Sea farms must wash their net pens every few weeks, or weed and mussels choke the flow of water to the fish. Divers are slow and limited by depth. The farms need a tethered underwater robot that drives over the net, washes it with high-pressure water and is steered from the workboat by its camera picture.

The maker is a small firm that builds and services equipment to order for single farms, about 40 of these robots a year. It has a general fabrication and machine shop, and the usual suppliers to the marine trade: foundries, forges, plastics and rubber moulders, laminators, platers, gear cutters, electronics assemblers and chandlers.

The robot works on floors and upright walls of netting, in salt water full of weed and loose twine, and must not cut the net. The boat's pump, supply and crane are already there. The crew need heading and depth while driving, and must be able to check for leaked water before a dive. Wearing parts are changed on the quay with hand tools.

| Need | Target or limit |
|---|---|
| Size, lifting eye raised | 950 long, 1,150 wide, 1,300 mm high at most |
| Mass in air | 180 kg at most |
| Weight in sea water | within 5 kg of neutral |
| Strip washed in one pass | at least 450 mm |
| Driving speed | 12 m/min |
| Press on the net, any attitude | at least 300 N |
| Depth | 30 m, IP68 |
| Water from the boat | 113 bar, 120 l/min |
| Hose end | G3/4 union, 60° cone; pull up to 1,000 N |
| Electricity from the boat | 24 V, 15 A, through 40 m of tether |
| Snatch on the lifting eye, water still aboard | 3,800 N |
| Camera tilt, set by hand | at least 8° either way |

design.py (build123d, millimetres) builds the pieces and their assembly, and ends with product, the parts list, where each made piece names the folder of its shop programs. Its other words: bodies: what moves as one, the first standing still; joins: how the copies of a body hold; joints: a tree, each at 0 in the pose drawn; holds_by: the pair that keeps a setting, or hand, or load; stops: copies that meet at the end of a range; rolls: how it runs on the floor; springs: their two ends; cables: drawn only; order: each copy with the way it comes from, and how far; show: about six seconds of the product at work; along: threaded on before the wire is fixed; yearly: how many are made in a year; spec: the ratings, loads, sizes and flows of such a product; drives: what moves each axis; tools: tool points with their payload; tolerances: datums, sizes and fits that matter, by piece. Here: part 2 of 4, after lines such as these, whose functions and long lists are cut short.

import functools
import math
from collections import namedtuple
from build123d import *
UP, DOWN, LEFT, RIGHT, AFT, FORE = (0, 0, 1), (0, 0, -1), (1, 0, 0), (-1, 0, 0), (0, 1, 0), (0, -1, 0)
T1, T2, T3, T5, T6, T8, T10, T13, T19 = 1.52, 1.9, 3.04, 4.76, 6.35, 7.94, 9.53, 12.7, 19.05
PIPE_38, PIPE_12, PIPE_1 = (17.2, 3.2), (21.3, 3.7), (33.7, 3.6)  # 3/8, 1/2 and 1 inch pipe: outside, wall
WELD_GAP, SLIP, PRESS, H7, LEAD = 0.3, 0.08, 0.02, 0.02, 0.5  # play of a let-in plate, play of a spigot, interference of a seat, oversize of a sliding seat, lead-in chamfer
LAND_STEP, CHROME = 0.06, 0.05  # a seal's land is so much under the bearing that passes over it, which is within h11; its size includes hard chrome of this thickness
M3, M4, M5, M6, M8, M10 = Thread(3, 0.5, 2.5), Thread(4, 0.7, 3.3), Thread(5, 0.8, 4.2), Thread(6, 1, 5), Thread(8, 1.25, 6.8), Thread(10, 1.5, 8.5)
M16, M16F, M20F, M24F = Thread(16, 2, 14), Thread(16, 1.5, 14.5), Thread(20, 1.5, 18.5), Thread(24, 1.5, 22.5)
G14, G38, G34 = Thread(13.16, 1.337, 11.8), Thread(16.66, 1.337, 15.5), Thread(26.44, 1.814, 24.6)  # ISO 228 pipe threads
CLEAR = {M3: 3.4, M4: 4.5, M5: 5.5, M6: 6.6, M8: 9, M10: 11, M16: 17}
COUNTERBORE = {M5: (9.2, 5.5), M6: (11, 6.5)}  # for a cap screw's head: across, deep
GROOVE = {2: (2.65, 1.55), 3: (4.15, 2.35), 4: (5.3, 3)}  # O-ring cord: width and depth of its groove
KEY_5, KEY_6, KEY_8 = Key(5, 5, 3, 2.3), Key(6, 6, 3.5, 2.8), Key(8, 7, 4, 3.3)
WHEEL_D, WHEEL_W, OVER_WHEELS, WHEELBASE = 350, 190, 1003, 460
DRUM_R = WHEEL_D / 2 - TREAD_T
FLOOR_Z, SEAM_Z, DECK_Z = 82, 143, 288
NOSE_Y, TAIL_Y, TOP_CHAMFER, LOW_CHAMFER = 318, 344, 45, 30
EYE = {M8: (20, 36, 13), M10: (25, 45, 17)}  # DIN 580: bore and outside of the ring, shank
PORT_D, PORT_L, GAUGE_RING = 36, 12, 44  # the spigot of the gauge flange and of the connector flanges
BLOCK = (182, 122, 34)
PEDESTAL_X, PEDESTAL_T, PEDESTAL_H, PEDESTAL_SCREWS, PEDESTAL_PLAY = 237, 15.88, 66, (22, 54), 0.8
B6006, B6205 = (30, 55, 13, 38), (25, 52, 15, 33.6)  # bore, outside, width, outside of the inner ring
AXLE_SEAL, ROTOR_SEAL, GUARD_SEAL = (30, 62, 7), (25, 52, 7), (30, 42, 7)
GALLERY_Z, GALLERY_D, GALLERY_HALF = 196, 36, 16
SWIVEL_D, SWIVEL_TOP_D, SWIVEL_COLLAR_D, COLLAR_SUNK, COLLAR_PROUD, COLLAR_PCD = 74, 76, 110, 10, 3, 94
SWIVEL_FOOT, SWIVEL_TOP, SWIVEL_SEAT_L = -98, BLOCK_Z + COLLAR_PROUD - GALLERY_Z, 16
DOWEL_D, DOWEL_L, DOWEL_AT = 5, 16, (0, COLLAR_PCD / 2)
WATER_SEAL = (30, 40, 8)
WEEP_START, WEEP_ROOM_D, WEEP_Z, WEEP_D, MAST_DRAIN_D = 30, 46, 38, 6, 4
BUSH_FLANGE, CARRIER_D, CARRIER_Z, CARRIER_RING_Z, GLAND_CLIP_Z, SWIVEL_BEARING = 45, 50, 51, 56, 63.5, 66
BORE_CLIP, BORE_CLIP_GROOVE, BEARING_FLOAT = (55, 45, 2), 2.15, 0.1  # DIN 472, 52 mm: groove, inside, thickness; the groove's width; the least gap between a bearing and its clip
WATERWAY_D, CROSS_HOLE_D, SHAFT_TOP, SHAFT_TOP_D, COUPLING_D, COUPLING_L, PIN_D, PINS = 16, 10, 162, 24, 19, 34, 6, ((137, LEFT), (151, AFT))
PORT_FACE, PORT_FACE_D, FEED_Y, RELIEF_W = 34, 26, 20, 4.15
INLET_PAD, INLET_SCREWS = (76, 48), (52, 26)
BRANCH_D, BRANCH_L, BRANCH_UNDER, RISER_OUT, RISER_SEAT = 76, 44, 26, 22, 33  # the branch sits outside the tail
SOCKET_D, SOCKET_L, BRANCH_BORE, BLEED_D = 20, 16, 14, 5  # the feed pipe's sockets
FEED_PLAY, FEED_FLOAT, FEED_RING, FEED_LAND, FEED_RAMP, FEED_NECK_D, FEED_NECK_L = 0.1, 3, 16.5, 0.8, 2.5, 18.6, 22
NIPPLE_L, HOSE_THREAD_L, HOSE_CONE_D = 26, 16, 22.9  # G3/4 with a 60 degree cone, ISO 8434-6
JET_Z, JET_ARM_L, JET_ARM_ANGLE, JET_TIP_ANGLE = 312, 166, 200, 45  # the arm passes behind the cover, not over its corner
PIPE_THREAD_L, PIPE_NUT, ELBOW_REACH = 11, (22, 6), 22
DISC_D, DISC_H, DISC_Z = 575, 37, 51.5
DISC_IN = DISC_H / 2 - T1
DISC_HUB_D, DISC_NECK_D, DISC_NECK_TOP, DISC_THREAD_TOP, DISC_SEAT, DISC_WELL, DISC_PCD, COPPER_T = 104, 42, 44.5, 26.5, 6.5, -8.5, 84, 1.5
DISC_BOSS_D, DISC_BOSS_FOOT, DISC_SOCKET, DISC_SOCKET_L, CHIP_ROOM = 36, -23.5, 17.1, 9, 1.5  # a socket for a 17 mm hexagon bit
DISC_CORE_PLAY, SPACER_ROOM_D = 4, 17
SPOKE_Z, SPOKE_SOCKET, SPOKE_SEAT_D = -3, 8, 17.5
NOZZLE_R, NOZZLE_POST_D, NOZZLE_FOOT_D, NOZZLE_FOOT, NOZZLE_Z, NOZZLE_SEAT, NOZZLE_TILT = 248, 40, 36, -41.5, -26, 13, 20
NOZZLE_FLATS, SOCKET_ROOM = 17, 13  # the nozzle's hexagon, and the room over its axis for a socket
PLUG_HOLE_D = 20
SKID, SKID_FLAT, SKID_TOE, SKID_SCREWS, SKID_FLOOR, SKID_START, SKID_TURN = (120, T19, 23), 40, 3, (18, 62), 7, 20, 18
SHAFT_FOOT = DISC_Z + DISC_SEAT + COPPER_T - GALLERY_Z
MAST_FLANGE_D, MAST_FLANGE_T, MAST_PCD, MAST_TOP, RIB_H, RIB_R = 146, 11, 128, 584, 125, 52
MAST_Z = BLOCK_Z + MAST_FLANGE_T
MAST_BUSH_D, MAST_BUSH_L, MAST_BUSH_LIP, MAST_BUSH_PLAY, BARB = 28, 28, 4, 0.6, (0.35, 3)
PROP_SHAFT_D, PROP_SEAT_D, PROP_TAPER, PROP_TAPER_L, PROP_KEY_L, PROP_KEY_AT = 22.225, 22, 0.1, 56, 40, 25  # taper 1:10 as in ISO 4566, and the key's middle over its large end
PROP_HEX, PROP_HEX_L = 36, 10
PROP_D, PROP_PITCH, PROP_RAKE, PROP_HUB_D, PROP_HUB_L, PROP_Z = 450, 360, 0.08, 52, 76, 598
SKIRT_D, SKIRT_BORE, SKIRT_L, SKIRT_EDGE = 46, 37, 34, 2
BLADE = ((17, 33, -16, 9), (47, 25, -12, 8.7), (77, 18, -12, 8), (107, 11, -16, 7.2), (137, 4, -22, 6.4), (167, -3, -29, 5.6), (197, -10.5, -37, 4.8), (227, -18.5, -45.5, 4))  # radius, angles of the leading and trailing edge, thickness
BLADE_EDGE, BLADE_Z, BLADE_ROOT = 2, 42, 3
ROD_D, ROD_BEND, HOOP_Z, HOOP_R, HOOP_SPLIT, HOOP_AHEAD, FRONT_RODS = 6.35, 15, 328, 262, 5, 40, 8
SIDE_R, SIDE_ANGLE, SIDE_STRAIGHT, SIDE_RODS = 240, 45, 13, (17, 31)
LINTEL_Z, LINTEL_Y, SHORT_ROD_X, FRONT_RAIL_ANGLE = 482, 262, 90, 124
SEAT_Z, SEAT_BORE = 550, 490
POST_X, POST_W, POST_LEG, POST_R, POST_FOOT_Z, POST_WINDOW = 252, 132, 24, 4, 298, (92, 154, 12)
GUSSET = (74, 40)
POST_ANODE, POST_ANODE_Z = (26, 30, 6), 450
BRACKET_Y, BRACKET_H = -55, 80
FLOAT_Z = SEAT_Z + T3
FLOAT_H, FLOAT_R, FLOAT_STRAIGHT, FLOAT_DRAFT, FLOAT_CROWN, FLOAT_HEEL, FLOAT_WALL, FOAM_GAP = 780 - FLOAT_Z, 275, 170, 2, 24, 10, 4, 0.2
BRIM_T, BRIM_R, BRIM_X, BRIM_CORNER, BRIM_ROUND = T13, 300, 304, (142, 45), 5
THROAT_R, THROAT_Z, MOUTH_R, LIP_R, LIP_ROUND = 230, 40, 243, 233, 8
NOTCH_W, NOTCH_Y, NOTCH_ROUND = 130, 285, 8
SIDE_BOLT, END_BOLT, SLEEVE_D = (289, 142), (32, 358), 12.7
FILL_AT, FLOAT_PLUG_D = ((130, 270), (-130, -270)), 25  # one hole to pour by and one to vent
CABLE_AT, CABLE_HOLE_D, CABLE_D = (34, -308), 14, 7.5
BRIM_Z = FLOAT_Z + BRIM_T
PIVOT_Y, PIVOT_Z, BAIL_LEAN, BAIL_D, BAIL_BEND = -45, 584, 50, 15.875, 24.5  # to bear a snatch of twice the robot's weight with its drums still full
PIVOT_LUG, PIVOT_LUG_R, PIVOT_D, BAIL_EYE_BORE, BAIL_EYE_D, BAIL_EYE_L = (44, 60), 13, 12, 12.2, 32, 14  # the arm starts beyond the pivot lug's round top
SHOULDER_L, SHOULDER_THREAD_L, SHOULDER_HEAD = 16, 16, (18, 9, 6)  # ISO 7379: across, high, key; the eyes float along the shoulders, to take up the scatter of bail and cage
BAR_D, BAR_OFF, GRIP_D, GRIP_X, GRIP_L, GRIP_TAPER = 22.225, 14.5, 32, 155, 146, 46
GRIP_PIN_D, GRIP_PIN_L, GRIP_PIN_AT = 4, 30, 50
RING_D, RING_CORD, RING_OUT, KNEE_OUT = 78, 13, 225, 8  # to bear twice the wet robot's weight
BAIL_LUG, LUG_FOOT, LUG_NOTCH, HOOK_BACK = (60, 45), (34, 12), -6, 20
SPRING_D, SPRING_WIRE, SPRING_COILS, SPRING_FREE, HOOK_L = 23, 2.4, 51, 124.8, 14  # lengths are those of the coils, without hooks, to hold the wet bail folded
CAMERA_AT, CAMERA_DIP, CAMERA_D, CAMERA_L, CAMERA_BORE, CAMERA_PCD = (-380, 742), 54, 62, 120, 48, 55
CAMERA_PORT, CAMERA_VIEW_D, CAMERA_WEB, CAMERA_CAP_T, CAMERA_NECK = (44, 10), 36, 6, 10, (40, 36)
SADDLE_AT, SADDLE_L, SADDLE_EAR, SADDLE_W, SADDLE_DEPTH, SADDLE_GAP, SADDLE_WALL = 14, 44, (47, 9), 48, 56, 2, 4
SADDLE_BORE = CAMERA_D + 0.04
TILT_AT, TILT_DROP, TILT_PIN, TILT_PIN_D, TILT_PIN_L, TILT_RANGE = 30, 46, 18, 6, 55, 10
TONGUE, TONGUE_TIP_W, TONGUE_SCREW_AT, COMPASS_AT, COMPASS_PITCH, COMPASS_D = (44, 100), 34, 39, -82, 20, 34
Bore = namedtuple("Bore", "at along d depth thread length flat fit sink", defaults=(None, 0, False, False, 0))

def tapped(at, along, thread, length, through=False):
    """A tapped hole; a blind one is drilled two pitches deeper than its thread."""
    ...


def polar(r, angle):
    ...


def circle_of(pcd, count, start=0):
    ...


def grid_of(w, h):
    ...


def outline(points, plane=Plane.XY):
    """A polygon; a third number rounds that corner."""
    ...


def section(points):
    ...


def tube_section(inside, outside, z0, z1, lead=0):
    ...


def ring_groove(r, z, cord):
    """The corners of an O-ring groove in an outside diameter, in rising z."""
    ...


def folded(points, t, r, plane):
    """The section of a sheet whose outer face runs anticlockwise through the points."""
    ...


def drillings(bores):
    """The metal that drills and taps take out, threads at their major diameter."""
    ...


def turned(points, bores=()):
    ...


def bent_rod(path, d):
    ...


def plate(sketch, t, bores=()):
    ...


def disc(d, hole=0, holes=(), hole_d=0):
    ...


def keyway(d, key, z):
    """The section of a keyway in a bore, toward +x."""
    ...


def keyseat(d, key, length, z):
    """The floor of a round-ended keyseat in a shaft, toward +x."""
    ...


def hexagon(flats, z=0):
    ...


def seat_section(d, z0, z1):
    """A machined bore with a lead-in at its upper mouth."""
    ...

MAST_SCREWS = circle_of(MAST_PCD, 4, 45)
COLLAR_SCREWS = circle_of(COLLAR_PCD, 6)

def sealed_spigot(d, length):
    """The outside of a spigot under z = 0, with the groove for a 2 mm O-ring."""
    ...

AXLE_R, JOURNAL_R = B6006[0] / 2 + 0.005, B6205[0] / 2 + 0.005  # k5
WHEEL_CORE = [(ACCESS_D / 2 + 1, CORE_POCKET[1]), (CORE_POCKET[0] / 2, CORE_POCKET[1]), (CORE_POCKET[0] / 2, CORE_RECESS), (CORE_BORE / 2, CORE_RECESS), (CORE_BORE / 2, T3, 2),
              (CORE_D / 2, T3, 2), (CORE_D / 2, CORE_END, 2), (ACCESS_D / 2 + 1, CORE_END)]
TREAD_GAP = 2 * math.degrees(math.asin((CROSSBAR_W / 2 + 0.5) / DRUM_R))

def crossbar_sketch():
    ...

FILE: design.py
def make_crossbar():
    """Lies over the drum's seam, between the tread's ends, which it shields from peeling."""
    return plate(crossbar_sketch(), T5)


def make_tread():
    with BuildPart() as part:
        revolve(section(tube_section(2 * DRUM_R, WHEEL_D, 0, WHEEL_W)), Axis.Z, 360 - TREAD_GAP)
    return part.part


def make_wheel_core():
    """Closed-cell foam, centred on the nut ring and shut in between the drum's ends, well away from their seams."""
    return turned(WHEEL_CORE)


# ---------------------------------------------------------------- Swivel and water inlet

def cross_bores(across, d, zero=0):
    """The holes for the coupling's two crossed pins, which the mast keeps in. They are reamed through both shafts together, and the two stay a pair."""
    return [Bore(tuple(Vector(way) * (across / 2) + Vector(0, 0, z - zero)), tuple(-Vector(way)), d, across, fit=True) for z, way in PINS]


def clip_groove(z):
    """The corners of a circlip's groove in the bearings' bore, in rising z."""
    return [(SWIVEL_SEAT_R, z), (BORE_CLIP[0] / 2, z), (BORE_CLIP[0] / 2, z + BORE_CLIP_GROOVE), (SWIVEL_SEAT_R, z + BORE_CLIP_GROOVE)]


JOURNAL_END, SWIVEL_SEAT_R = SWIVEL_BEARING + B6205[2], (B6205[1] + H7) / 2
GLAND_GROOVE_Z, BORE_CLIP_Z = GLAND_CLIP_Z + BORE_CLIP[2] - BORE_CLIP_GROOVE, JOURNAL_END + BEARING_FLOAT  # the water holds a gland's clip on its groove's outer wall, 0.5 short of the bearing
SWIVEL_SEAL = BORE_CLIP_Z + BORE_CLIP[2]  # the circlip backs the lip seal against the sea
SWIVEL_MOUTH_R, SWIVEL_MOUTH_Z = B6205[1] / 2 + LEAD, SWIVEL_SEAL + ROTOR_SEAL[2] + 2
SWIVEL_HALF = [(GALLERY_D / 2, GALLERY_HALF), (WATER_SEAL[1] / 2, GALLERY_HALF), (WATER_SEAL[1] / 2, WEEP_START - 3), (WATER_SEAL[1] / 2 + 1, WEEP_START), (WEEP_ROOM_D / 2, WEEP_START), (WEEP_ROOM_D / 2, BUSH_FLANGE),
               (CARRIER_D / 2, BUSH_FLANGE), (CARRIER_D / 2, GLAND_GROOVE_Z - 3), (SWIVEL_SEAT_R, GLAND_GROOVE_Z - 1), *clip_groove(GLAND_GROOVE_Z), *clip_groove(BORE_CLIP_Z),
               (SWIVEL_SEAT_R, SWIVEL_MOUTH_Z - 2), (SWIVEL_MOUTH_R, SWIVEL_MOUTH_Z)]
SWIVEL_TOP_R, COLLAR_R, COLLAR_T = (SWIVEL_TOP_D - SLIP) / 2, (SWIVEL_COLLAR_D - SLIP) / 2, COLLAR_SUNK + COLLAR_PROUD
COLLAR_Z = SWIVEL_TOP - COLLAR_T
SWIVEL_HOUSING = [(SWIVEL_MOUTH_R, SWIVEL_FOOT, 1), (SWIVEL_D / 2, SWIVEL_FOOT, 1.5), (SWIVEL_D / 2, COLLAR_Z - SWIVEL_SEAT_L - 2), (SWIVEL_TOP_R, COLLAR_Z - SWIVEL_SEAT_L),
                  (SWIVEL_TOP_R, COLLAR_Z), (COLLAR_R, COLLAR_Z, LEAD), (COLLAR_R, SWIVEL_TOP, LEAD), (SWIVEL_MOUTH_R, SWIVEL_TOP, 1), *SWIVEL_HALF[::-1], *[(r, -z, *c) for r, z, *c in SWIVEL_HALF]]
FEED_PORT = [Bore((0, SWIVEL_D / 2, 0), FORE, PORT_FACE_D, SWIVEL_D / 2 - PORT_FACE, flat=True), Bore((0, PORT_FACE, 0), FORE, SOCKET_D, PORT_FACE - FEED_Y, flat=True, sink=1),
             Bore((0, PORT_FACE, 0), FORE, BRANCH_BORE, PORT_FACE - GALLERY_D / 2 + 2)]


def radial_bores(outside, d, z, count, start=45):
    """Holes from the outside of a round piece to its axis, evenly spaced at one height."""
    return [Bore((x, y, z), (-2 * x / outside, -2 * y / outside, 0), d, outside / 2) for x, y in circle_of(outside, count, start)]


SWIVEL_BORES = [*radial_bores(SWIVEL_D, WEEP_D, WEEP_Z, 4), *radial_bores(SWIVEL_D, WEEP_D, -WEEP_Z, 4), *radial_bores(SWIVEL_D, MAST_DRAIN_D, SWIVEL_MOUTH_Z + MAST_DRAIN_D / 2 + 1, 2)]
COLLAR_BORES = [Bore((*DOWEL_AT, SWIVEL_TOP), DOWN, DOWEL_D + 0.2, COLLAR_T),
                *[Bore((x, y, SWIVEL_TOP), DOWN, *size, flat=flat) for x, y in COLLAR_SCREWS for size, flat in (((CLEAR[M6], COLLAR_T), False), (COUNTERBORE[M6], True))]]
BUSH_START, BUSH_BORE, BUSH_R = GALLERY_HALF + WATER_SEAL[2], WATER_SEAL[0] + 0.3, (WATER_SEAL[1] - SLIP) / 2
SEAL_BUSH = [(BUSH_BORE / 2, BUSH_START), (BUSH_R, BUSH_START, LEAD), (BUSH_R, BUSH_FLANGE), (CARRIER_D / 2 - 0.2, BUSH_FLANGE, LEAD), (CARRIER_D / 2 - 0.2, CARRIER_Z, LEAD),
             (BUSH_BORE / 2 + 2, CARRIER_Z), (BUSH_BORE / 2 + 2, BUSH_START + 10), (BUSH_BORE / 2, BUSH_START + 8)]
SEAL_BUSH_BORES = radial_bores(WATER_SEAL[1], WEEP_D, WEEP_Z, 4)
CARRIER_R, GUARD_SEAL_Z = (CARRIER_D - SLIP) / 2, CARRIER_Z + GUARD_SEAL[2] + LEAD
SEAL_CARRIER = [(GUARD_SEAL[1] / 2, CARRIER_Z, LEAD), (CARRIER_R, CARRIER_Z, LEAD), *ring_groove(CARRIER_R, CARRIER_RING_Z, 2), (CARRIER_R, GLAND_CLIP_Z, 0.2),
                (GUARD_SEAL[0] / 2 + 1, GLAND_CLIP_Z), (GUARD_SEAL[0] / 2 + 1, GUARD_SEAL_Z), (GUARD_SEAL[1] / 2, GUARD_SEAL_Z)]
SHAFT_THREAD_END, SHAFT_LAND_R, SHAFT_RAMP = DISC_Z + DISC_THREAD_TOP + 1 - GALLERY_Z, (ROTOR_SEAL[0] - LAND_STEP) / 2, SWIVEL_BEARING - 4
SHAFT_HALF = [(WATER_SEAL[0] / 2, SHAFT_RAMP), (WATER_SEAL[0] / 2 - 1, SWIVEL_BEARING), (JOURNAL_R, SWIVEL_BEARING), (JOURNAL_R, JOURNAL_END), (SHAFT_LAND_R, JOURNAL_END)]
SHAFT_LANDS = ((SHAFT_THREAD_END + 3.5, -JOURNAL_END), (JOURNAL_END, SWIVEL_MOUTH_Z + 2))
SWIVEL_SHAFT = [(0, SHAFT_FOOT), (M24F.d / 2, SHAFT_FOOT, 1), (M24F.d / 2, SHAFT_THREAD_END + 2.5), (SHAFT_LAND_R, SHAFT_LANDS[0][0]), *[(r, -z) for r, z in SHAFT_HALF[::-1]], *SHAFT_HALF,
                (SHAFT_LAND_R, SHAFT_LANDS[1][1]), (SHAFT_TOP_D / 2, SHAFT_LANDS[1][1] + 2), (SHAFT_TOP_D / 2, SHAFT_TOP, LEAD), (COUPLING_D / 2, SHAFT_TOP, LEAD),
                (COUPLING_D / 2, SHAFT_TOP - COUPLING_L - 1), (0, SHAFT_TOP - COUPLING_L - 1)]
SWIVEL_SHAFT_BORES = [Bore((0, 0, SHAFT_FOOT), UP, WATERWAY_D, 12 - SHAFT_FOOT), *radial_bores(WATER_SEAL[0] + LEAD, CROSS_HOLE_D, 6, 2, 0), *radial_bores(WATER_SEAL[0] + LEAD, CROSS_HOLE_D, -6, 2, 90),
                      *cross_bores(SHAFT_TOP_D + 0.2, PIN_D - PRESS)]
FEED_BORE, FEED_HEAD_R, FEED_L = PIPE_12[0] - 2 * PIPE_12[1], (SOCKET_D - FEED_PLAY) / 2, TAIL_Y + SOCKET_L - FEED_FLOAT - FEED_Y
FEED_RING_Z = FEED_RAMP + FEED_LAND + GROOVE[2][0] / 2
FEED_RINGS = (FEED_RING_Z, FEED_L - FEED_RING_Z)
FEED_END = [(FEED_BORE / 2, 0), (FEED_NECK_D / 2, 0), (FEED_HEAD_R, FEED_RAMP), *ring_groove(FEED_HEAD_R, FEED_RING_Z, 2), (FEED_HEAD_R, 2 * FEED_RING_Z - FEED_RAMP),
            (FEED_NECK_D / 2, 2 * FEED_RING_Z), (FEED_NECK_D / 2, FEED_NECK_L), (PIPE_12[0] / 2, FEED_NECK_L + FEED_RAMP)]
FEED_PIPE = [*FEED_END, *[(r, FEED_L - z) for r, z in FEED_END[::-1]]]


def washer_seat(mouth, seat):
    """An M24 x 1.5 port from its mouth inward, with a thread relief in front of the seat for a copper washer."""
    relief = seat + math.copysign(RELIEF_W, mouth - seat)
    return [(M24F.d / 2, mouth), (M24F.d / 2, relief), (M24F.d / 2 + 0.25, relief), (M24F.d / 2 + 0.25, seat)]


BRANCH_END, HOSE_CONE_L = BRANCH_L + NIPPLE_L, (HOSE_CONE_D - BRANCH_BORE) / 2 / math.tan(math.radians(30))
BRANCH = [(SOCKET_D / 2 + 0.8, 0), (BRANCH_D / 2, 0, LEAD), (BRANCH_D / 2, BRANCH_L, 1), (G34.d / 2, BRANCH_L, 1.5), (G34.d / 2, BRANCH_END, 1.2), (HOSE_CONE_D / 2, BRANCH_END),
          (BRANCH_BORE / 2, BRANCH_END - HOSE_CONE_L), (BRANCH_BORE / 2, SOCKET_L), (SOCKET_D / 2, SOCKET_L), (SOCKET_D / 2, 2)]
RISER_PORT = [tapped((0, RISER_SEAT, RISER_OUT), FORE, G38, PIPE_THREAD_L + 2)._replace(flat=True), Bore((0, RISER_SEAT, RISER_OUT), FORE, BLEED_D, RISER_SEAT - BRANCH_BORE / 2)]
BRANCH_BORES = [Bore((x, y, BRANCH_L), DOWN, CLEAR[M6], BRANCH_L) for x, y in grid_of(*INLET_SCREWS)]
RISER_Z, NIPPLE_THREAD_L = GALLERY_Z + RISER_SEAT - PIPE_THREAD_L + 1, PIPE_THREAD_L + PIPE_NUT[1] + 2
RISER_L = JET_Z - ELBOW_REACH + PIPE_THREAD_L - 1 - RISER_Z


def make_swivel_housing():
    """Water enters from the side between two equal seals, and each seal's thrust of 6.2 kN ends in a circlip of its own, so that the pressure puts none on the bearings.
    Both outer rings slide in their seats: the lower clip takes the propeller's thrust, the upper one a knock on the disc. Behind each seal four holes let its weep out into the well.
    Each bearing runs in grease between two lip seals of its own."""
    return turned(SWIVEL_HOUSING, FEED_PORT + SWIVEL_BORES + COLLAR_BORES)


def make_seal_bush():
    """Backs a pressure seal, and lets the weep out through its holes."""
    return turned(SEAL_BUSH, SEAL_BUSH_BORES)


def make_seal_carrier():
    """Holds the lip seal that keeps the weep from a bearing, and passes the bush's thrust on to the gland's circlip. It is smaller than the bearing, so that its O-ring passes the clips' grooves untouched."""
    return turned(SEAL_CARRIER)


def make_swivel_shaft():
    """Cross holes lead the water into its bore and down to the disc; the jets' recoil tightens the thread at its foot.
    The seals' lands are ground under size, hard-chromed up to size and polished. Each seal goes on from its own end, up a ramp, and crosses no hole."""
    return turned(SWIVEL_SHAFT, SWIVEL_SHAFT_BORES)


def make_feed_pipe():
    """Plugs into swivel and branch, and is shut in between them. Its two crowned heads may turn, slide 3 mm and lean 1.3 degrees in their sockets,
    so that neither the hull's weld pull nor the hose's twist and pull can strain it. The water pushes the sockets apart with 3.5 kN,
    which stays inside the hull: it pulls a collar screw with 2.5 kN at most and a branch screw with 0.9, against 7 kN of preload."""
    return turned(FEED_PIPE)


def make_branch():
    """Bolted to the tail, it takes the hose on its G3/4 nipple and leads its twist and pull into the hull. It holds the feed pipe in, and taps the counter-jet's water."""
    with BuildPart() as part:
        revolve(section(BRANCH), Axis.Z)
        with Locations((0, -BRANCH_UNDER)):
            Box(2 * BRANCH_D, BRANCH_UNDER + RISER_SEAT, 4 * BRANCH_L, align=(Align.CENTER, Align.MIN, Align.CENTER), mode=Mode.INTERSECT)
        add(drillings(RISER_PORT + BRANCH_BORES), mode=Mode.SUBTRACT)
    return part.part


def nipple_section(length):
    """3/8 inch pipe with a G3/8 thread at each end, long enough for a sealing lock nut."""
    bore, land = PIPE_38[0] / 2 - PIPE_38[1], NIPPLE_THREAD_L + 3
    return [(bore, 0), (G38.d / 2, 0, 1), (G38.d / 2, land), (PIPE_38[0] / 2, land + 1), (PIPE_38[0] / 2, length - land - 1), (G38.d / 2, length - land), (G38.d / 2, length, 1), (bore, length)]


def make_riser():
    return turned(nipple_section(RISER_L))


def make_jet_arm():
    return turned(nipple_section(JET_ARM_L))


# ---------------------------------------------------------------- Nozzle disc

DISC_SCREWS = circle_of(DISC_PCD, 4, 45)
SPOKE_BORE, SPOKE_START = PIPE_38[0] - 2 * PIPE_38[1], DISC_HUB_D / 2 - SPOKE_SOCKET
SPOKE_L = NOZZLE_R - NOZZLE_POST_D / 2 + SPOKE_SOCKET - SPOKE_START
DISC_PILOT_R = SHAFT_LAND_R + 0.015
DISC_SOCKET_FLOOR = DISC_BOSS_FOOT + DISC_SOCKET_L + CHIP_ROOM
DISC_HUB = [(0, DISC_SOCKET_FLOOR), (DISC_SOCKET / 2, DISC_SOCKET_FLOOR), (DISC_SOCKET / 2, DISC_BOSS_FOOT), (DISC_BOSS_D / 2, DISC_BOSS_FOOT, 4), (DISC_BOSS_D / 2, -DISC_IN),
            (DISC_HUB_D / 2, -DISC_IN, LEAD), (DISC_HUB_D / 2, DISC_IN, LEAD), (DISC_NECK_D / 2, DISC_IN), (DISC_NECK_D / 2, DISC_NECK_TOP, 1),
            (DISC_PILOT_R, DISC_NECK_TOP, LEAD), (DISC_PILOT_R, DISC_THREAD_TOP), *washer_seat(DISC_THREAD_TOP, DISC_SEAT), (WATERWAY_D / 2, DISC_SEAT), (WATERWAY_D / 2, DISC_WELL), (0, DISC_WELL)]
DISC_HUB_BORES = [*[Bore((side * DISC_HUB_D / 2, 0, SPOKE_Z), (-side, 0, 0), d, depth) for side in (1, -1) for d, depth in ((SPOKE_SEAT_D, SPOKE_SOCKET), (10.5, DISC_HUB_D / 2 - 5))],
                  *[tapped((x, y, side * DISC_IN), (0, 0, -side), M6, 11) for side in (1, -1) for x, y in DISC_SCREWS]]
JET_WAY = Vector(0, *polar(-1, NOZZLE_TILT))  # astern of the disc's motion, and toward the net
NOZZLE_AT = Vector(0, 0, NOZZLE_Z) + JET_WAY * NOZZLE_SEAT
NOZZLE_POST = [(0, NOZZLE_FOOT), (NOZZLE_FOOT_D / 2, NOZZLE_FOOT, 2), (NOZZLE_FOOT_D / 2, -DISC_IN), (NOZZLE_POST_D / 2, -DISC_IN), (NOZZLE_POST_D / 2, DISC_IN, LEAD), (0, DISC_IN)]
NOZZLE_POST_BORES = [Bore((0, 0, DISC_IN), DOWN, 9, DISC_IN - NOZZLE_Z), tapped((0, 0, DISC_IN), DOWN, G14, 14),
                     Bore((-NOZZLE_POST_D / 2, 0, SPOKE_Z), LEFT, SPOKE_SEAT_D, SPOKE_SOCKET), Bore((-NOZZLE_POST_D / 2, 0, SPOKE_Z), LEFT, 9, NOZZLE_POST_D / 2)]
NOZZLE_PORT = [tapped(tuple(NOZZLE_AT), tuple(-JET_WAY), G14, 12)]
NOZZLE_FACE = Plane(NOZZLE_AT, x_dir=LEFT, z_dir=JET_WAY)  # its y points up
SKID_PLACE = Pos(NOZZLE_R, SKID_START) * Rot(0, 0, 90 + SKID_TURN)
SPACERS = [tuple((Rot(0, 0, turn) * SKID_PLACE * Pos(x, 0)).position)[:2] for turn in (0, 180) for x in SKID_SCREWS]
SKID_BORES = [Bore((x, 0, -SKID[2]), UP, d, depth, flat=flat) for x in SKID_SCREWS for d, depth, flat in ((COUNTERBORE[M6][0], SKID[2] - SKID_FLOOR, True), (CLEAR[M6], SKID[2], False))]
DISH_RIM, DISH_GAP = DISC_H / 2, 0.3
DISH_FLAT = DISC_D / 2 - DISH_RIM


def make_disc_hub():
    """Its neck is a pilot on the shaft's chromed land, and takes the knocks off thread and washer.
    It is set and undone from below, by the hexagon socket in its boss, while a socket over the propeller's hub holds the shaft."""
    with BuildPart() as part:
        revolve(section(DISC_HUB), Axis.Z)
        extrude(hexagon(DISC_SOCKET, DISC_BOSS_FOOT), DISC_SOCKET_L, mode=Mode.SUBTRACT)
        add(drillings(DISC_HUB_BORES), mode=Mode.SUBTRACT)
    return part.part

def make_spoke():
    return turned(tube_section(SPOKE_BORE, PIPE_38[0], 0, SPOKE_L))


def make_nozzle_post():
    """Turns the water down from the spoke, and out through a G1/4 nozzle on an open flat, where a socket fits over it; a plug shuts the drilling."""
    with BuildPart() as part:
        revolve(section(NOZZLE_POST), Axis.Z)
        with BuildSketch(NOZZLE_FACE):
            with Locations((0, SOCKET_ROOM)):
                Rectangle(NOZZLE_POST_D, NOZZLE_POST_D, align=(Align.CENTER, Align.MAX))
        extrude(amount=NOZZLE_POST_D, mode=Mode.SUBTRACT)
        add(drillings(NOZZLE_POST_BORES + NOZZLE_PORT), mode=Mode.SUBTRACT)
    return part.part


def dish_bores(post_d):
    return [Bore((x, y, 0), UP, CLEAR[M6], T1) for x, y in DISC_SCREWS + SPACERS] + [Bore((x, 0, 0), UP, post_d, T1, flat=True) for x in (NOZZLE_R, -NOZZLE_R)]


def flipped(bores):
    return [b._replace(at=(b.at[0], -b.at[1], b.at[2])) for b in bores]


LOWER_DISH_BORES, UPPER_DISH_BORES = dish_bores(NOZZLE_FOOT_D + 1), flipped(dish_bores(PLUG_HOLE_D))
LOWER_DISH_HOLE, UPPER_DISH_HOLE = DISC_BOSS_D + 1, DISC_NECK_D + 1


def dish(hole, bores):
    """Half of the disc's skin, open toward +z."""
    with BuildPart() as part:
        with BuildSketch(Plane.XZ):
            with Locations((DISH_FLAT, DISH_RIM)):
                Circle(DISH_RIM)
                Circle(DISH_RIM - T1, mode=Mode.SUBTRACT)
            Polygon((DISH_FLAT, 0), (DISC_D, 0), (DISC_D, DISH_RIM - DISH_GAP), (DISH_FLAT, DISH_RIM - DISH_GAP), align=None, mode=Mode.INTERSECT)
            Polygon((hole / 2, 0), (DISH_FLAT, 0), (DISH_FLAT, T1), (hole / 2, T1), align=None)
        revolve(axis=Axis.Z)
        add(drillings(bores), mode=Mode.SUBTRACT)
    return part.part


def make_lower_dish():
    return dish(LOWER_DISH_HOLE, LOWER_DISH_BORES)


def make_upper_dish():
    return dish(UPPER_DISH_HOLE, UPPER_DISH_BORES)


DISC_CORE_BORES = [Bore((x, y, 2 * DISC_IN), DOWN, SPACER_ROOM_D, 2 * DISC_IN) for x, y in SPACERS[:2]]


def disc_core_sketch():
    post = NOZZLE_POST_D / 2 + DISC_CORE_PLAY
    with BuildSketch() as sketch:
        Circle(DISH_FLAT)
        Circle(DISC_HUB_D / 2 + DISC_CORE_PLAY, mode=Mode.SUBTRACT)
        with Locations((0, PIPE_38[0] / 2 + DISC_CORE_PLAY)):
            Rectangle(DISC_D, DISC_D, align=(Align.CENTER, Align.MIN), mode=Mode.INTERSECT)
        with GridLocations(2 * (NOZZLE_R + post), 0, 2, 1):
            RectangleRounded(4 * post, 2 * post, 10, mode=Mode.SUBTRACT)
    return sketch.sketch


def make_disc_core():
    """Half of the disc's foam core, bonded to both skins: it props them against the suction of the spinning water, and gives lift low down"""
    return plate(disc_core_sketch(), 2 * DISC_IN, DISC_CORE_BORES)


def skid_sketch(plane=Plane.XY):
    return outline([(0, 0), (0, -SKID[2], 2), (SKID_FLAT, -SKID[2], 40), (SKID[0], -SKID_TOE), (SKID[0], 0)], plane)


def make_skid():
    """A ramp that runs ahead of a nozzle and lifts the mesh over it."""
    with BuildPart() as part:
        extrude(skid_sketch(Plane.XZ), SKID[1] / 2, both=True)
        add(drillings(SKID_BORES), mode=Mode.SUBTRACT)
    return part.part


# ---------------------------------------------------------------- Mast and propeller

MAST_BORE, MAST_L = PIPE_1[0] - 2 * PIPE_1[1], MAST_TOP - MAST_Z
BARB_Z, BARB_R, MAST_BUSH_R = BARB[1] - MAST_BUSH_L, MAST_BUSH_D / 2 + BARB[0], MAST_BUSH_D / 2 + 0.04
BARB_GROOVE = MAST_L + BARB_Z + 0.15
MAST_TUBE = [(MAST_BORE / 2, 0), (PIPE_1[0] / 2, 0), (PIPE_1[0] / 2, MAST_L, LEAD), (MAST_BUSH_D / 2, MAST_L, LEAD), (MAST_BUSH_D / 2, BARB_GROOVE), (BARB_R + 0.45, BARB_GROOVE),
             (BARB_R + 0.45, BARB_GROOVE - RELIEF_W), (MAST_BUSH_D / 2, BARB_GROOVE - RELIEF_W), (MAST_BUSH_D / 2, MAST_L - MAST_BUSH_L - 2), (MAST_BORE / 2, MAST_L - MAST_BUSH_L - 2)]
MAST_BUSH = [((PROP_SHAFT_D + MAST_BUSH_PLAY) / 2, -MAST_BUSH_L), (MAST_BUSH_D / 2 - 0.3, -MAST_BUSH_L), (BARB_R, BARB_Z - 0.5), (BARB_R, BARB_Z), (MAST_BUSH_R, BARB_Z), (MAST_BUSH_R, 0),
             (PIPE_1[0] / 2, 0), (PIPE_1[0] / 2, MAST_BUSH_LIP, LEAD), ((PROP_SHAFT_D + MAST_BUSH_PLAY) / 2, MAST_BUSH_LIP, LEAD)]
PROP_FOOT = GALLERY_Z + SHAFT_TOP
PROP_SEAT, PROP_TOP, PROP_KEY_D = PROP_Z - PROP_FOOT, PROP_Z + PROP_HUB_L - PROP_FOOT, PROP_SEAT_D - PROP_TAPER * PROP_KEY_AT
PROP_TAPER_START, PROP_SHAFT_END = PROP_SEAT - (PROP_SHAFT_D - PROP_SEAT_D) / PROP_TAPER, PROP_TOP + 18
PROP_SHAFT = [(0, -COUPLING_L), (COUPLING_D / 2 - 0.015, -COUPLING_L, 1), (COUPLING_D / 2 - 0.015, 0), (PROP_SHAFT_D / 2, 0), (PROP_SHAFT_D / 2, PROP_TAPER_START),
              ((PROP_SEAT_D - PROP_TAPER * PROP_TAPER_L) / 2, PROP_SEAT + PROP_TAPER_L), (M16.d / 2, PROP_SEAT + PROP_TAPER_L + 1), (M16.d / 2, PROP_SHAFT_END, 1.5), (0, PROP_SHAFT_END)]
PROP_SHAFT_BORES = cross_bores(COUPLING_D, PIN_D, SHAFT_TOP)
PROP_HEX_Z, PROP_BORE_TAPER_L = PROP_HUB_L - PROP_HEX_L, (PROP_SEAT_D - CLEAR[M16]) / PROP_TAPER
PROP_HUB = [(0, 0), (SKIRT_BORE / 2, 0, 1), (SKIRT_BORE / 2, -SKIRT_L), (SKIRT_BORE / 2 + SKIRT_EDGE, -SKIRT_L), (SKIRT_D / 2, 12 - SKIRT_L), (SKIRT_D / 2, -4), (PROP_HUB_D / 2, 2),
            (PROP_HUB_D / 2, PROP_HEX_Z, 1), (0, PROP_HEX_Z)]
PROP_BORE = [(0, 0), (PROP_SEAT_D / 2, 0), (CLEAR[M16] / 2, PROP_BORE_TAPER_L), (CLEAR[M16] / 2, PROP_HUB_L), (0, PROP_HUB_L)]
MAST_FLANGE_BORES = [Bore((x, y, 0), UP, CLEAR[M8], MAST_FLANGE_T) for x, y in MAST_SCREWS]
MAST_RECESS_H = COLLAR_PROUD + LEAD
MAST_RECESS = [(0, 0), (SWIVEL_COLLAR_D / 2 + LEAD, 0), (SWIVEL_COLLAR_D / 2, LEAD), (SWIVEL_COLLAR_D / 2, MAST_RECESS_H), (0, MAST_RECESS_H)]


def mast_flange_sketch():
    with BuildSketch() as sketch:
        add(disc(MAST_FLANGE_D, MAST_BORE))
        Rectangle(*BLOCK[:2], mode=Mode.INTERSECT)
    return sketch.sketch


def make_mast_flange():
    """Stands on the centre block alone; its recess centres on the swivel's collar, and clears the collar's top."""
    with BuildPart() as part:
        extrude(mast_flange_sketch(), MAST_FLANGE_T)
        revolve(section(MAST_RECESS), Axis.Z, mode=Mode.SUBTRACT)
        add(drillings(MAST_FLANGE_BORES), mode=Mode.SUBTRACT)
    return part.part


def make_mast_tube():
    return turned(MAST_TUBE)


def rib_sketch():
    foot = RIB_R - PIPE_1[0] / 2
    return outline([(6, 0), (foot, 0), (foot, 4), (5, RIB_H), (0, RIB_H), (0, 6)])


def make_mast_rib():
    return plate(rib_sketch(), T5)


def make_mast_bush():
    """Steadies the shaft against knocks, and runs clear of it otherwise. The sea lubricates it; its barb snaps into a groove of the mast."""
    return turned(MAST_BUSH)


def make_propeller_shaft():
    """The nut draws the propeller on to its taper, which bears the clamp and drives it; the key is a safeguard."""
    with BuildPart() as part:
        revolve(section(PROP_SHAFT), Axis.Z)
        extrude(keyseat(PROP_KEY_D, KEY_6, PROP_KEY_L, PROP_SEAT + PROP_KEY_AT), KEY_6.h, mode=Mode.SUBTRACT)
        add(drillings(PROP_SHAFT_BORES), mode=Mode.SUBTRACT)
    return part.part


def helicoid(r, angle):
    """The height of the blades' middle surface: turning anticlockwise, they throw the water up, away from the net."""
    return BLADE_Z - PROP_PITCH * angle / 360 - PROP_RAKE * r


def blade_section(r, leading, trailing, thick):
    middle, half = (leading + trailing) / 2, r * math.tan(math.radians(leading - trailing) / 2)
    steep = math.hypot(1, PROP_PITCH / (2 * math.pi * r))
    chord = [(half * f, helicoid(math.hypot(r, half * f), middle + math.degrees(math.atan2(half * f, r))), steep * (BLADE_EDGE + (thick - BLADE_EDGE) * (1 - f * f)) / 2) for f in (-1, -0.5, 0, 0.5, 1)]
    with BuildSketch(Plane((*polar(r, middle), 0), x_dir=(*polar(1, middle + 90), 0), z_dir=(*polar(1, middle), 0))) as sketch:
        with BuildLine():
            back, face = Spline(*[(s, z - t) for s, z, t in chord]), Spline(*[(s, z + t) for s, z, t in chord[::-1]])
            Line(back @ 1, face @ 0)
            Line(face @ 1, back @ 0)
        make_face()
    return sketch.sketch


@functools.cache
def propeller_casting():
    with BuildPart() as blade:
        loft([blade_section(*row) for row in BLADE])
        Cylinder(PROP_D / 2, 4 * PROP_HUB_L, mode=Mode.INTERSECT)
    with BuildPart() as part:
        revolve(section(PROP_HUB), Axis.Z)
        with PolarLocations(0, 3):
            add(blade.part)
        fillet(part.edges(Select.NEW), BLADE_ROOT)
        extrude(hexagon(PROP_HEX, PROP_HEX_Z), PROP_HEX_L)
        fillet(part.edges().filter_by(GeomType.LINE).filter_by_position(Axis.Z, PROP_HEX_Z, PROP_HEX_Z), 1)
    return part.part


def make_propeller():
    """Three blades whose leading edges sweep back, so that weed slides off them. The skirt under its hub covers the gap over the mast, and sheds weed by its tapered edge.
    A socket on the hub's hexagon holds the rotor while the disc is set."""
    with BuildPart() as part:
        add(propeller_casting())
        revolve(section(PROP_BORE), Axis.Z, mode=Mode.SUBTRACT)
        extrude(keyway(PROP_KEY_D, KEY_6, 0), PROP_HUB_L, mode=Mode.SUBTRACT)
    return part.part


# ---------------------------------------------------------------- Float

SIDE_BOLTS, END_BOLTS = grid_of(2 * SIDE_BOLT[0], 2 * SIDE_BOLT[1]), grid_of(2 * END_BOLT[0], 2 * END_BOLT[1])
FLOAT_BOLTS = SIDE_BOLTS + END_BOLTS
BRIM_BORES = [*[Bore((x, y, BRIM_T), DOWN, SLEEVE_D + 0.3, BRIM_T) for x, y in FLOAT_BOLTS], Bore((*CABLE_AT, BRIM_T), DOWN, CABLE_HOLE_D, BRIM_T)]
FLOAT_BORES = [Bore((x, y, BRIM_T), UP, FLOAT_PLUG_D, FLOAT_WALL, flat=True) for x, y in FILL_AT]


def brim_sketch(inset=0):
    """Round ends, joined by tangents to four corners that take the side bolts."""
    end, corner = Vector(0, FLOAT_STRAIGHT / 2), Vector(BRIM_X - BRIM_CORNER[1], BRIM_CORNER[0])
    big, small, reach = BRIM_R - inset, BRIM_CORNER[1] - inset, corner - end
    normal = Vector(*polar(1, math.degrees(math.atan2(reach.Y, reach.X) + math.acos((big - small) / reach.length))))
    with BuildSketch() as sketch:
        with BuildLine():
            side = Line((corner.X + small, 0), (corner.X + small, corner.Y))
            RadiusArc(side @ 1, corner + normal * small, -small)
            tangent = Line(corner + normal * small, end + normal * big)
            RadiusArc(tangent @ 1, (0, end.Y + big), -big)
            mirror(about=Plane.YZ)
            mirror(about=Plane.XZ)
        make_face()
    return sketch.sketch


@functools.cache
def float_body(inset=0):
    """The float's outside, or the room that lies so far inside it."""
    top, foot, outside = FLOAT_H - inset, BRIM_T + inset, FLOAT_R - inset
    flank = [(0, foot), (outside, foot, FLOAT_HEEL - inset), (outside - (top - foot) * math.tan(math.radians(FLOAT_DRAFT)), top, FLOAT_CROWN - inset), (0, top)]
    throat = [(0, foot - 1), (MOUTH_R + 15, foot - 1), (MOUTH_R + 15, foot), (MOUTH_R + inset * 0.65, foot, FLOAT_HEEL - inset), (THROAT_R + inset, THROAT_Z + inset * 0.2, 40 - inset),
              (LIP_R + inset, top, LIP_ROUND - inset), (LIP_R + LIP_ROUND + 1, top), (LIP_R + LIP_ROUND + 1, top + 1), (0, top + 1)]
    with BuildPart() as part:
        for side in (1, -1):
            end = Plane((0, side * FLOAT_STRAIGHT / 2, 0), x_dir=(side, 0, 0), z_dir=(0, -side, 0))
            revolve(outline(flank, end), Axis(end.origin, UP), 180)
            extrude(outline(flank, end), FLOAT_STRAIGHT)
        with BuildSketch():
            with GridLocations(0, 2 * NOTCH_Y + NOTCH_W, 1, 2):
                RectangleRounded(NOTCH_W + 2 * inset, NOTCH_W + 2 * inset, NOTCH_ROUND + inset)
        extrude(amount=FLOAT_H + 1, taper=-1, mode=Mode.SUBTRACT)
        fillet(part.edges(Select.NEW), NOTCH_ROUND - inset)
        revolve(outline(throat, Plane.XZ), Axis.Z, mode=Mode.SUBTRACT)
    return part.part


def make_float():
    """The propeller's duct, with a camera notch at each end: a closed shell, through which no bolt or cable passes."""
    with BuildPart() as part:
        add(float_body())
        add(float_body(FLOAT_WALL), mode=Mode.SUBTRACT)
        add(drillings(FLOAT_BORES), mode=Mode.SUBTRACT)
    return part.part


def make_float_foam():
    """Two-part resin, poured into the float through its underside; it foams, sets, and props the shell against the sea."""
    with BuildPart() as part:
        add(float_body(FLOAT_WALL + FOAM_GAP))
    return part.part


def make_float_plug():
    """Welded flush into a fill hole once the foam has set"""
    return plate(disc(FLOAT_PLUG_D), FLOAT_WALL)


def make_float_brim():
    """Solid sheet, welded under the float round its heel and its mouth, as a brim this thin cannot be rotomoulded"""
    with BuildPart() as part:
        extrude(brim_sketch(), BRIM_T)
        fillet(part.edges().group_by(Axis.Z)[-1], BRIM_ROUND)
        Hole(SEAT_BORE / 2)
        add(drillings(BRIM_BORES), mode=Mode.SUBTRACT)
    return part.part


FLOAT_SLEEVE = tube_section(CLEAR[M8], SLEEVE_D, 0, BRIM_T)


def make_float_sleeve():
    """Keeps a bolt from crushing the float's brim."""
    return turned(FLOAT_SLEEVE)


# ---------------------------------------------------------------- Intake cage: one stainless weldment

SEAT_X, CAGE_H = BRIM_X + 1, SEAT_Z - HOOP_Z
POST_LINE = [(POST_X - POST_LEG, -POST_W / 2), (POST_X, -POST_W / 2), (POST_X, POST_W / 2), (POST_X - POST_LEG, POST_W / 2)]
POST_H, POST_WINDOW_Z = SEAT_Z - POST_FOOT_Z, DECK_Z + PEDESTAL_H + POST_WINDOW[1] / 2 - POST_FOOT_Z
POST_BORES = [Bore((PEDESTAL_X, side * POST_W / 2, DECK_Z + z - POST_FOOT_Z), (0, -side, 0), CLEAR[M6], T3) for side in (1, -1) for z in PEDESTAL_SCREWS]
POST_ANODE_BORES = [Bore((PEDESTAL_X, side * POST_W / 2, POST_ANODE_Z - POST_FOOT_Z), (0, -side, 0), CLEAR[M6], T3) for side in (1, -1)]
SIDE_CENTRE = Vector(HOOP_R - SIDE_R, HOOP_SPLIT + ROD_BEND + SIDE_STRAIGHT)
SIDE_END = SIDE_CENTRE + Vector(*polar(SIDE_R, SIDE_ANGLE)) + Vector(*polar(ROD_BEND + SIDE_STRAIGHT, SIDE_ANGLE + 90))
LINTEL_R = (SIDE_END.X ** 2 + (LINTEL_Y - SIDE_END.Y) ** 2) / (2 * (LINTEL_Y - SIDE_END.Y))
RODS = [(x, y - HOOP_AHEAD) for x, y in (polar(HOOP_R, 180 + 180 * (k + 0.5) / FRONT_RODS) for k in range(FRONT_RODS))]
RODS += [(side * (SIDE_CENTRE.X + x), SIDE_CENTRE.Y + y) for side in (1, -1) for x, y in (polar(SIDE_R, a) for a in SIDE_RODS)]
SHORT_RODS = [(side * SHORT_ROD_X, LINTEL_Y - LINTEL_R + math.sqrt(LINTEL_R ** 2 - SHORT_ROD_X ** 2)) for side in (1, -1)]
RAIL_Z, LAST_ROD = SEAT_Z - ROD_D / 2, SIDE_CENTRE + Vector(*polar(SIDE_R, SIDE_RODS[-1]))
ROD_L, SHORT_ROD_L, SIDE_RAIL_L = CAGE_H - ROD_D / 2, RAIL_Z - LINTEL_Z - ROD_D, (SIDE_END - LAST_ROD).length - ROD_D
PIVOT_LUG_BORES = [tapped((0, 0, T8), DOWN, M10, T8, through=True)]


def seat_sketch():
    with BuildSketch() as sketch:
        add(brim_sketch(BRIM_X - SEAT_X))
        Circle(SEAT_BORE / 2, mode=Mode.SUBTRACT)
        with Locations(*FLOAT_BOLTS):
            Circle(CLEAR[M8] / 2, mode=Mode.SUBTRACT)
        with Locations(CABLE_AT):
            Circle(CABLE_HOLE_D / 2, mode=Mode.SUBTRACT)
    return sketch.sketch


def make_ring_seat():
    return plate(seat_sketch(), T3)


def make_post():
    """A channel whose legs slide over a pedestal on the deck."""
    with BuildPart() as part:
        extrude(folded(POST_LINE, T3, POST_R, Plane.XY), POST_H)
        with BuildSketch(Plane.YZ.offset(POST_X)):
            with Locations((0, POST_WINDOW_Z)):
                RectangleRounded(*POST_WINDOW)
        extrude(amount=-T3, mode=Mode.SUBTRACT)
        add(drillings(POST_BORES + POST_ANODE_BORES), mode=Mode.SUBTRACT)
    return part.part


def gusset_sketch():
    return outline([(0, 0), (0, -GUSSET[1]), (3, -GUSSET[1]), (GUSSET[0], -3), (GUSSET[0], 0)])


def make_gusset():
    return plate(gusset_sketch(), T3)


def bracket_sketch():
    """Leads the bail's pull from a pivot lug, to which its whole outer edge is welded, into the post."""
    reach, tip = SEAT_X - POST_X, PIVOT_Z - PIVOT_LUG[1] - SEAT_Z
    return outline([(0, 0), (0, -BRACKET_H), (5, -BRACKET_H), (reach, tip), (reach, 0)])


def make_lug_bracket():
    return plate(bracket_sketch(), T6)


def hoop_path(radius, angle, straight):
    """An arc about the origin, even about +x, whose ends run on straight and then turn up to the seat."""
    start, way = Vector(*polar(radius, angle / 2)), Vector(*polar(1, angle / 2 + 90))
    with BuildLine() as line:
        run = Line(start, start + way * straight)
        knee = TangentArc(run @ 1, run @ 1 + (way + Vector(UP)) * ROD_BEND, tangent=way)
        Line(knee @ 1, knee @ 1 + Vector(0, 0, CAGE_H - ROD_BEND))
        mirror(about=Plane.XZ)
        CenterArc((0, 0), radius, -angle / 2, angle)
    return line.wire()


def front_hoop_path():
    return hoop_path(HOOP_R, 180, HOOP_AHEAD - HOOP_SPLIT - ROD_BEND)


def side_hoop_path():
    return hoop_path(SIDE_R, SIDE_ANGLE, SIDE_STRAIGHT)


def bow_path(half, rise, d):
    """An arc toward +y that butts against two upright rods of diameter d, at half to each side of the origin."""
    radius = (half ** 2 + rise ** 2) / (2 * rise)
    angle = math.degrees(math.asin(half / radius) - d / 2 / radius)
    with BuildLine() as line:
        CenterArc((0, rise - radius), radius, 90 - angle, 2 * angle)
    return line.wire()


def lintel_path():
    return bow_path(SIDE_END.X, LINTEL_Y - SIDE_END.Y, ROD_D)


def front_rail_path():
    with BuildLine() as line:
        CenterArc((0, 0), HOOP_R - ROD_D, 270 - FRONT_RAIL_ANGLE / 2, FRONT_RAIL_ANGLE)
    return line.wire()


def make_front_rail():
    """A rib under the seat, in the corner behind the front rods."""
    return bent_rod(front_rail_path(), ROD_D)


def make_side_rail():
    """Runs on under the seat from the last rod to the upper lintel."""
    return plate(disc(ROD_D), SIDE_RAIL_L)


def make_front_hoop():
    return bent_rod(front_hoop_path(), ROD_D)


def make_side_hoop():
    return bent_rod(side_hoop_path(), ROD_D)


def make_lintel():
    """The lower one leaves the cage open behind, for the tether's plugs; the upper one is a rib under the seat."""
    return bent_rod(lintel_path(), ROD_D)


def make_cage_rod():
    return plate(disc(ROD_D), ROD_L)


def make_short_rod():
    return plate(disc(ROD_D), SHORT_ROD_L)


def pivot_lug_sketch():
    half, drop, r = PIVOT_LUG[0] / 2, PIVOT_LUG[1], PIVOT_LUG_R
    return outline([(-half, -drop, 2), (half, -drop, 2), (r, r + 1, r), (-r, r + 1, r)])


def make_pivot_lug():
    return plate(pivot_lug_sketch(), T8, PIVOT_LUG_BORES)


# ---------------------------------------------------------------- Lifting bail

BAIL = Plane((0, PIVOT_Y, PIVOT_Z), x_dir=LEFT, z_dir=(0, *polar(-1, 90 - BAIL_LEAN)))
BAR_RISE = FLOAT_Z + FLOAT_H + GRIP_D / 2 - PIVOT_Z
BAR_OUT = (BAR_RISE + BAR_OFF * math.cos(math.radians(BAIL_LEAN))) / math.sin(math.radians(BAIL_LEAN))
BAIL_SWING = 2 * math.degrees(math.acos(BAR_RISE / math.hypot(BAR_OUT, BAR_OFF)))  # until the grips lie on the float again, aft
PIVOT_X = SEAT_X + T8
LEG_X = PIVOT_X + SHOULDER_L / 2
BAR_HALF = LEG_X - BAIL_D / 2 - T6
BAIL_EYE = tube_section(BAIL_EYE_BORE, BAIL_EYE_D, -BAIL_EYE_L / 2, BAIL_EYE_L / 2, LEAD)
BAR_BORES = [bore for side in (1, -1) for bore in (tapped((0, 0, side * BAR_HALF), (0, 0, -side), M6, 16), Bore((BAR_D / 2, 0, side * (GRIP_X + GRIP_PIN_AT)), RIGHT, GRIP_PIN_D, BAR_D))]
GRIP_BORES, BAIL_LUG_BORES = [Bore((GRIP_D / 2, 0, GRIP_PIN_AT), RIGHT, GRIP_PIN_D, GRIP_D)], [Bore((0, 0, 0), UP, CLEAR[M6], T6)]
GRIP = [(BAR_D / 2 - 0.04, 0, LEAD), (GRIP_D / 2, 0, 1), (GRIP_D / 2, GRIP_L - GRIP_TAPER), (BAR_D / 2 + 2, GRIP_L), (BAR_D / 2 - 0.04, GRIP_L)]


def bail_arm_path():
    knee, ring = Vector(LEG_X, BAR_OUT + KNEE_OUT), Vector(0, BAR_OUT + RING_OUT)
    with BuildLine() as line:
        FilletPolyline((LEG_X, BAIL_EYE_D / 2), knee, ring + (knee - ring).normalized() * ((RING_D + RING_CORD) / 2), radius=BAIL_BEND)
    return line.wire()


def make_bail_arm():
    return bent_rod(bail_arm_path(), BAIL_D)


def make_bail_eye():
    return turned(BAIL_EYE)


def bail_lug_sketch():
    """Takes the crossbar's screw at the origin, and the spring's hook behind it; the arm's knee is welded into its fork, which takes the bending."""
    with BuildSketch() as sketch:
        with Locations((BAIL_LUG[0] / 2 - LUG_FOOT[0], LUG_FOOT[1] - BAIL_LUG[1] / 2)):
            RectangleRounded(*BAIL_LUG, 8)
        with Locations((-HOOK_BACK, 2)):
            Circle(3, mode=Mode.SUBTRACT)
        with Locations((LUG_NOTCH, -BAR_OFF)):
            Rectangle(BAIL_LUG[0], BAIL_D + WELD_GAP, align=(Align.MIN, Align.CENTER), mode=Mode.SUBTRACT)
    return sketch.sketch


def make_bail_lug():
    return plate(bail_lug_sketch(), T6, BAIL_LUG_BORES)


def make_bail_bar():
    return turned(tube_section(0, BAR_D, -BAR_HALF, BAR_HALF), BAR_BORES)


def make_bail_grip():
    """A hand grip, and the bumper on which the bail lies."""
    return turned(GRIP, GRIP_BORES)


def spring_ends(side):
    return Vector(side * SIDE_BOLT[0], -SIDE_BOLT[1], BRIM_Z + EYE[M8][1] + 2), BAIL.from_local_coords((side * (BAR_HALF + T6 / 2), BAR_OUT - HOOK_BACK - HOOK_L, BAR_OFF + 5))


SPRING_L = (spring_ends(1)[1] - spring_ends(1)[0]).length


def make_bail_spring():
    """Hooked into a spring eye and a bail lug, it folds the bail forward, and keeps it so on an upright net."""
    return turned(tube_section(SPRING_D - 2 * SPRING_WIRE, SPRING_D, 0, SPRING_L))


# ---------------------------------------------------------------- Camera, with its stand and guard

CAMERA = Plane((0, *CAMERA_AT), x_dir=LEFT, z_dir=(0, *polar(1, CAMERA_DIP)))  # its y points to the underside
TILT_CENTRE, TILT_PIN_AT = CAMERA.from_local_coords((0, TILT_DROP, TILT_AT)), CAMERA.from_local_coords((0, TILT_DROP, TILT_AT + TILT_PIN))
CAMERA_SCREWS, BARREL_END = circle_of(CAMERA_PCD, 4, 45), T5 + CAMERA_L
BARREL = [(CAMERA_PORT[0] / 2, 0, 1), (CAMERA_D / 2, 0, LEAD), (CAMERA_D / 2, CAMERA_L, LEAD), (CAMERA_BORE / 2, CAMERA_L, 1), (CAMERA_BORE / 2, CAMERA_PORT[1] + CAMERA_WEB),
          (CAMERA_VIEW_D / 2, CAMERA_PORT[1] + CAMERA_WEB), (CAMERA_VIEW_D / 2, CAMERA_PORT[1]), (CAMERA_PORT[0] / 2, CAMERA_PORT[1])]
BARREL_BORES = [tapped((x, y, z), way, M3, 8) for z, way in ((0, UP), (CAMERA_L, DOWN)) for x, y in CAMERA_SCREWS]
PORT_BEZEL_BORES = [Bore((x, y, 0), UP, CLEAR[M3], T5) for x, y in CAMERA_SCREWS]
CAMERA_GLASS = [(0, -CAMERA_PORT[1]), *sealed_spigot(CAMERA_PORT[0] - SLIP, CAMERA_PORT[1]), (0, 0)]
NECK_END = CAMERA_CAP_T + CAMERA_NECK[1]
CAMERA_CAP = [(0, -PORT_L), *sealed_spigot(CAMERA_BORE, PORT_L), (CAMERA_D / 2, 0, LEAD), (CAMERA_D / 2, CAMERA_CAP_T, 1), (CAMERA_NECK[0] / 2, CAMERA_CAP_T), (CAMERA_NECK[0] / 2, NECK_END, 2), (0, NECK_END)]
CAMERA_CAP_BORES = [tapped((0, 0, NECK_END), DOWN, M16F, 14)._replace(depth=NECK_END), tapped((0, 0, -PORT_L), UP, M16F, 14), *[Bore((x, y, CAMERA_CAP_T), DOWN, CLEAR[M3], CAMERA_CAP_T) for x, y in CAMERA_SCREWS]]
EAR_FACE = SADDLE_GAP / 2 + SADDLE_EAR[1]
CLAMP_SCREWS = [(SADDLE_EAR[0] - 5.5, z) for z in (8, SADDLE_L - 8)]
CLAMP_BORES = [bore for x, z in CLAMP_SCREWS for bore in (Bore((x, -EAR_FACE, z), AFT, CLEAR[M4], SADDLE_EAR[1]), tapped((x, -EAR_FACE, z), AFT, M4, 2 * EAR_FACE, through=True))]
SADDLE_BORES = [Bore((SADDLE_W / 2, TILT_DROP, TILT_AT - SADDLE_AT), RIGHT, 8.2, SADDLE_W),
                Bore((SADDLE_W / 2, TILT_DROP, TILT_AT + TILT_PIN - SADDLE_AT), RIGHT, TILT_PIN_D, SADDLE_W), *[tapped((x, SADDLE_DEPTH, TONGUE_SCREW_AT - SADDLE_AT), FORE, M4, 9) for x in (-8, 8)]]


def make_camera_barrel():
    return turned(BARREL, BARREL_BORES)


def make_camera_port():
    return turned(CAMERA_GLASS)


def port_bezel_sketch():
    return disc(CAMERA_D, CAMERA_VIEW_D + 2)


def make_port_bezel():
    return plate(port_bezel_sketch(), T5, PORT_BEZEL_BORES)


def make_camera_cap():
    return turned(CAMERA_CAP, CAMERA_CAP_BORES)


def saddle_sketch():
    with BuildSketch() as sketch:
        Circle(CAMERA_D / 2 + SADDLE_WALL)
        Rectangle(SADDLE_EAR[0], 2 * EAR_FACE, align=(Align.MIN, Align.CENTER))
        Rectangle(SADDLE_W, SADDLE_DEPTH, align=(Align.CENTER, Align.MIN))
        fillet([v for v in sketch.vertices() if abs(math.hypot(v.X, v.Y) - CAMERA_D / 2 - SADDLE_WALL) < 0.01 and abs(v.Y) > 1], 8.5)
    return sketch.sketch


def make_saddle():
    """A slit collar round the camera, on a foot that tilts in the yoke."""
    with BuildPart() as part:
        extrude(saddle_sketch(), SADDLE_L)
        revolve(seat_section(SADDLE_BORE, 0, SADDLE_L), Axis.Z, mode=Mode.SUBTRACT)
        Box(SADDLE_EAR[0], SADDLE_GAP, SADDLE_L, align=(Align.MIN, Align.CENTER, Align.MIN), mode=Mode.SUBTRACT)
        add(drillings(SADDLE_BORES + CLAMP_BORES), mode=Mode.SUBTRACT)
    return part.part


TONGUE_BOLTS, COMPASS_BOLTS = [(x, TONGUE_SCREW_AT) for x in (-8, 8)], [(x * COMPASS_PITCH / 2, COMPASS_AT) for x in (-1, 1)]


def tongue_sketch():
    """Holds the compass in the camera's view; a second pair of holes sets it nearer."""
    root, tip, top = TONGUE[0] / 2, TONGUE_TIP_W / 2, SADDLE_AT + SADDLE_L - 6
    with BuildSketch() as sketch:
        add(outline([(root, top, 3), (-root, top, 3), (-root, -20), (-tip, -60), (-tip, -TONGUE[1], 4), (tip, -TONGUE[1], 4), (tip, -60), (root, -20)]))
        with Locations(*TONGUE_BOLTS):
            Circle(CLEAR[M4] / 2, mode=Mode.SUBTRACT)
        with Locations(*COMPASS_BOLTS, *[(x, y + 30) for x, y in COMPASS_BOLTS]):
            Circle(CLEAR[M4] / 2, mode=Mode.SUBTRACT)
    return sketch.sketch

def make_compass_tongue():
    return plate(tongue_sketch(), T3)
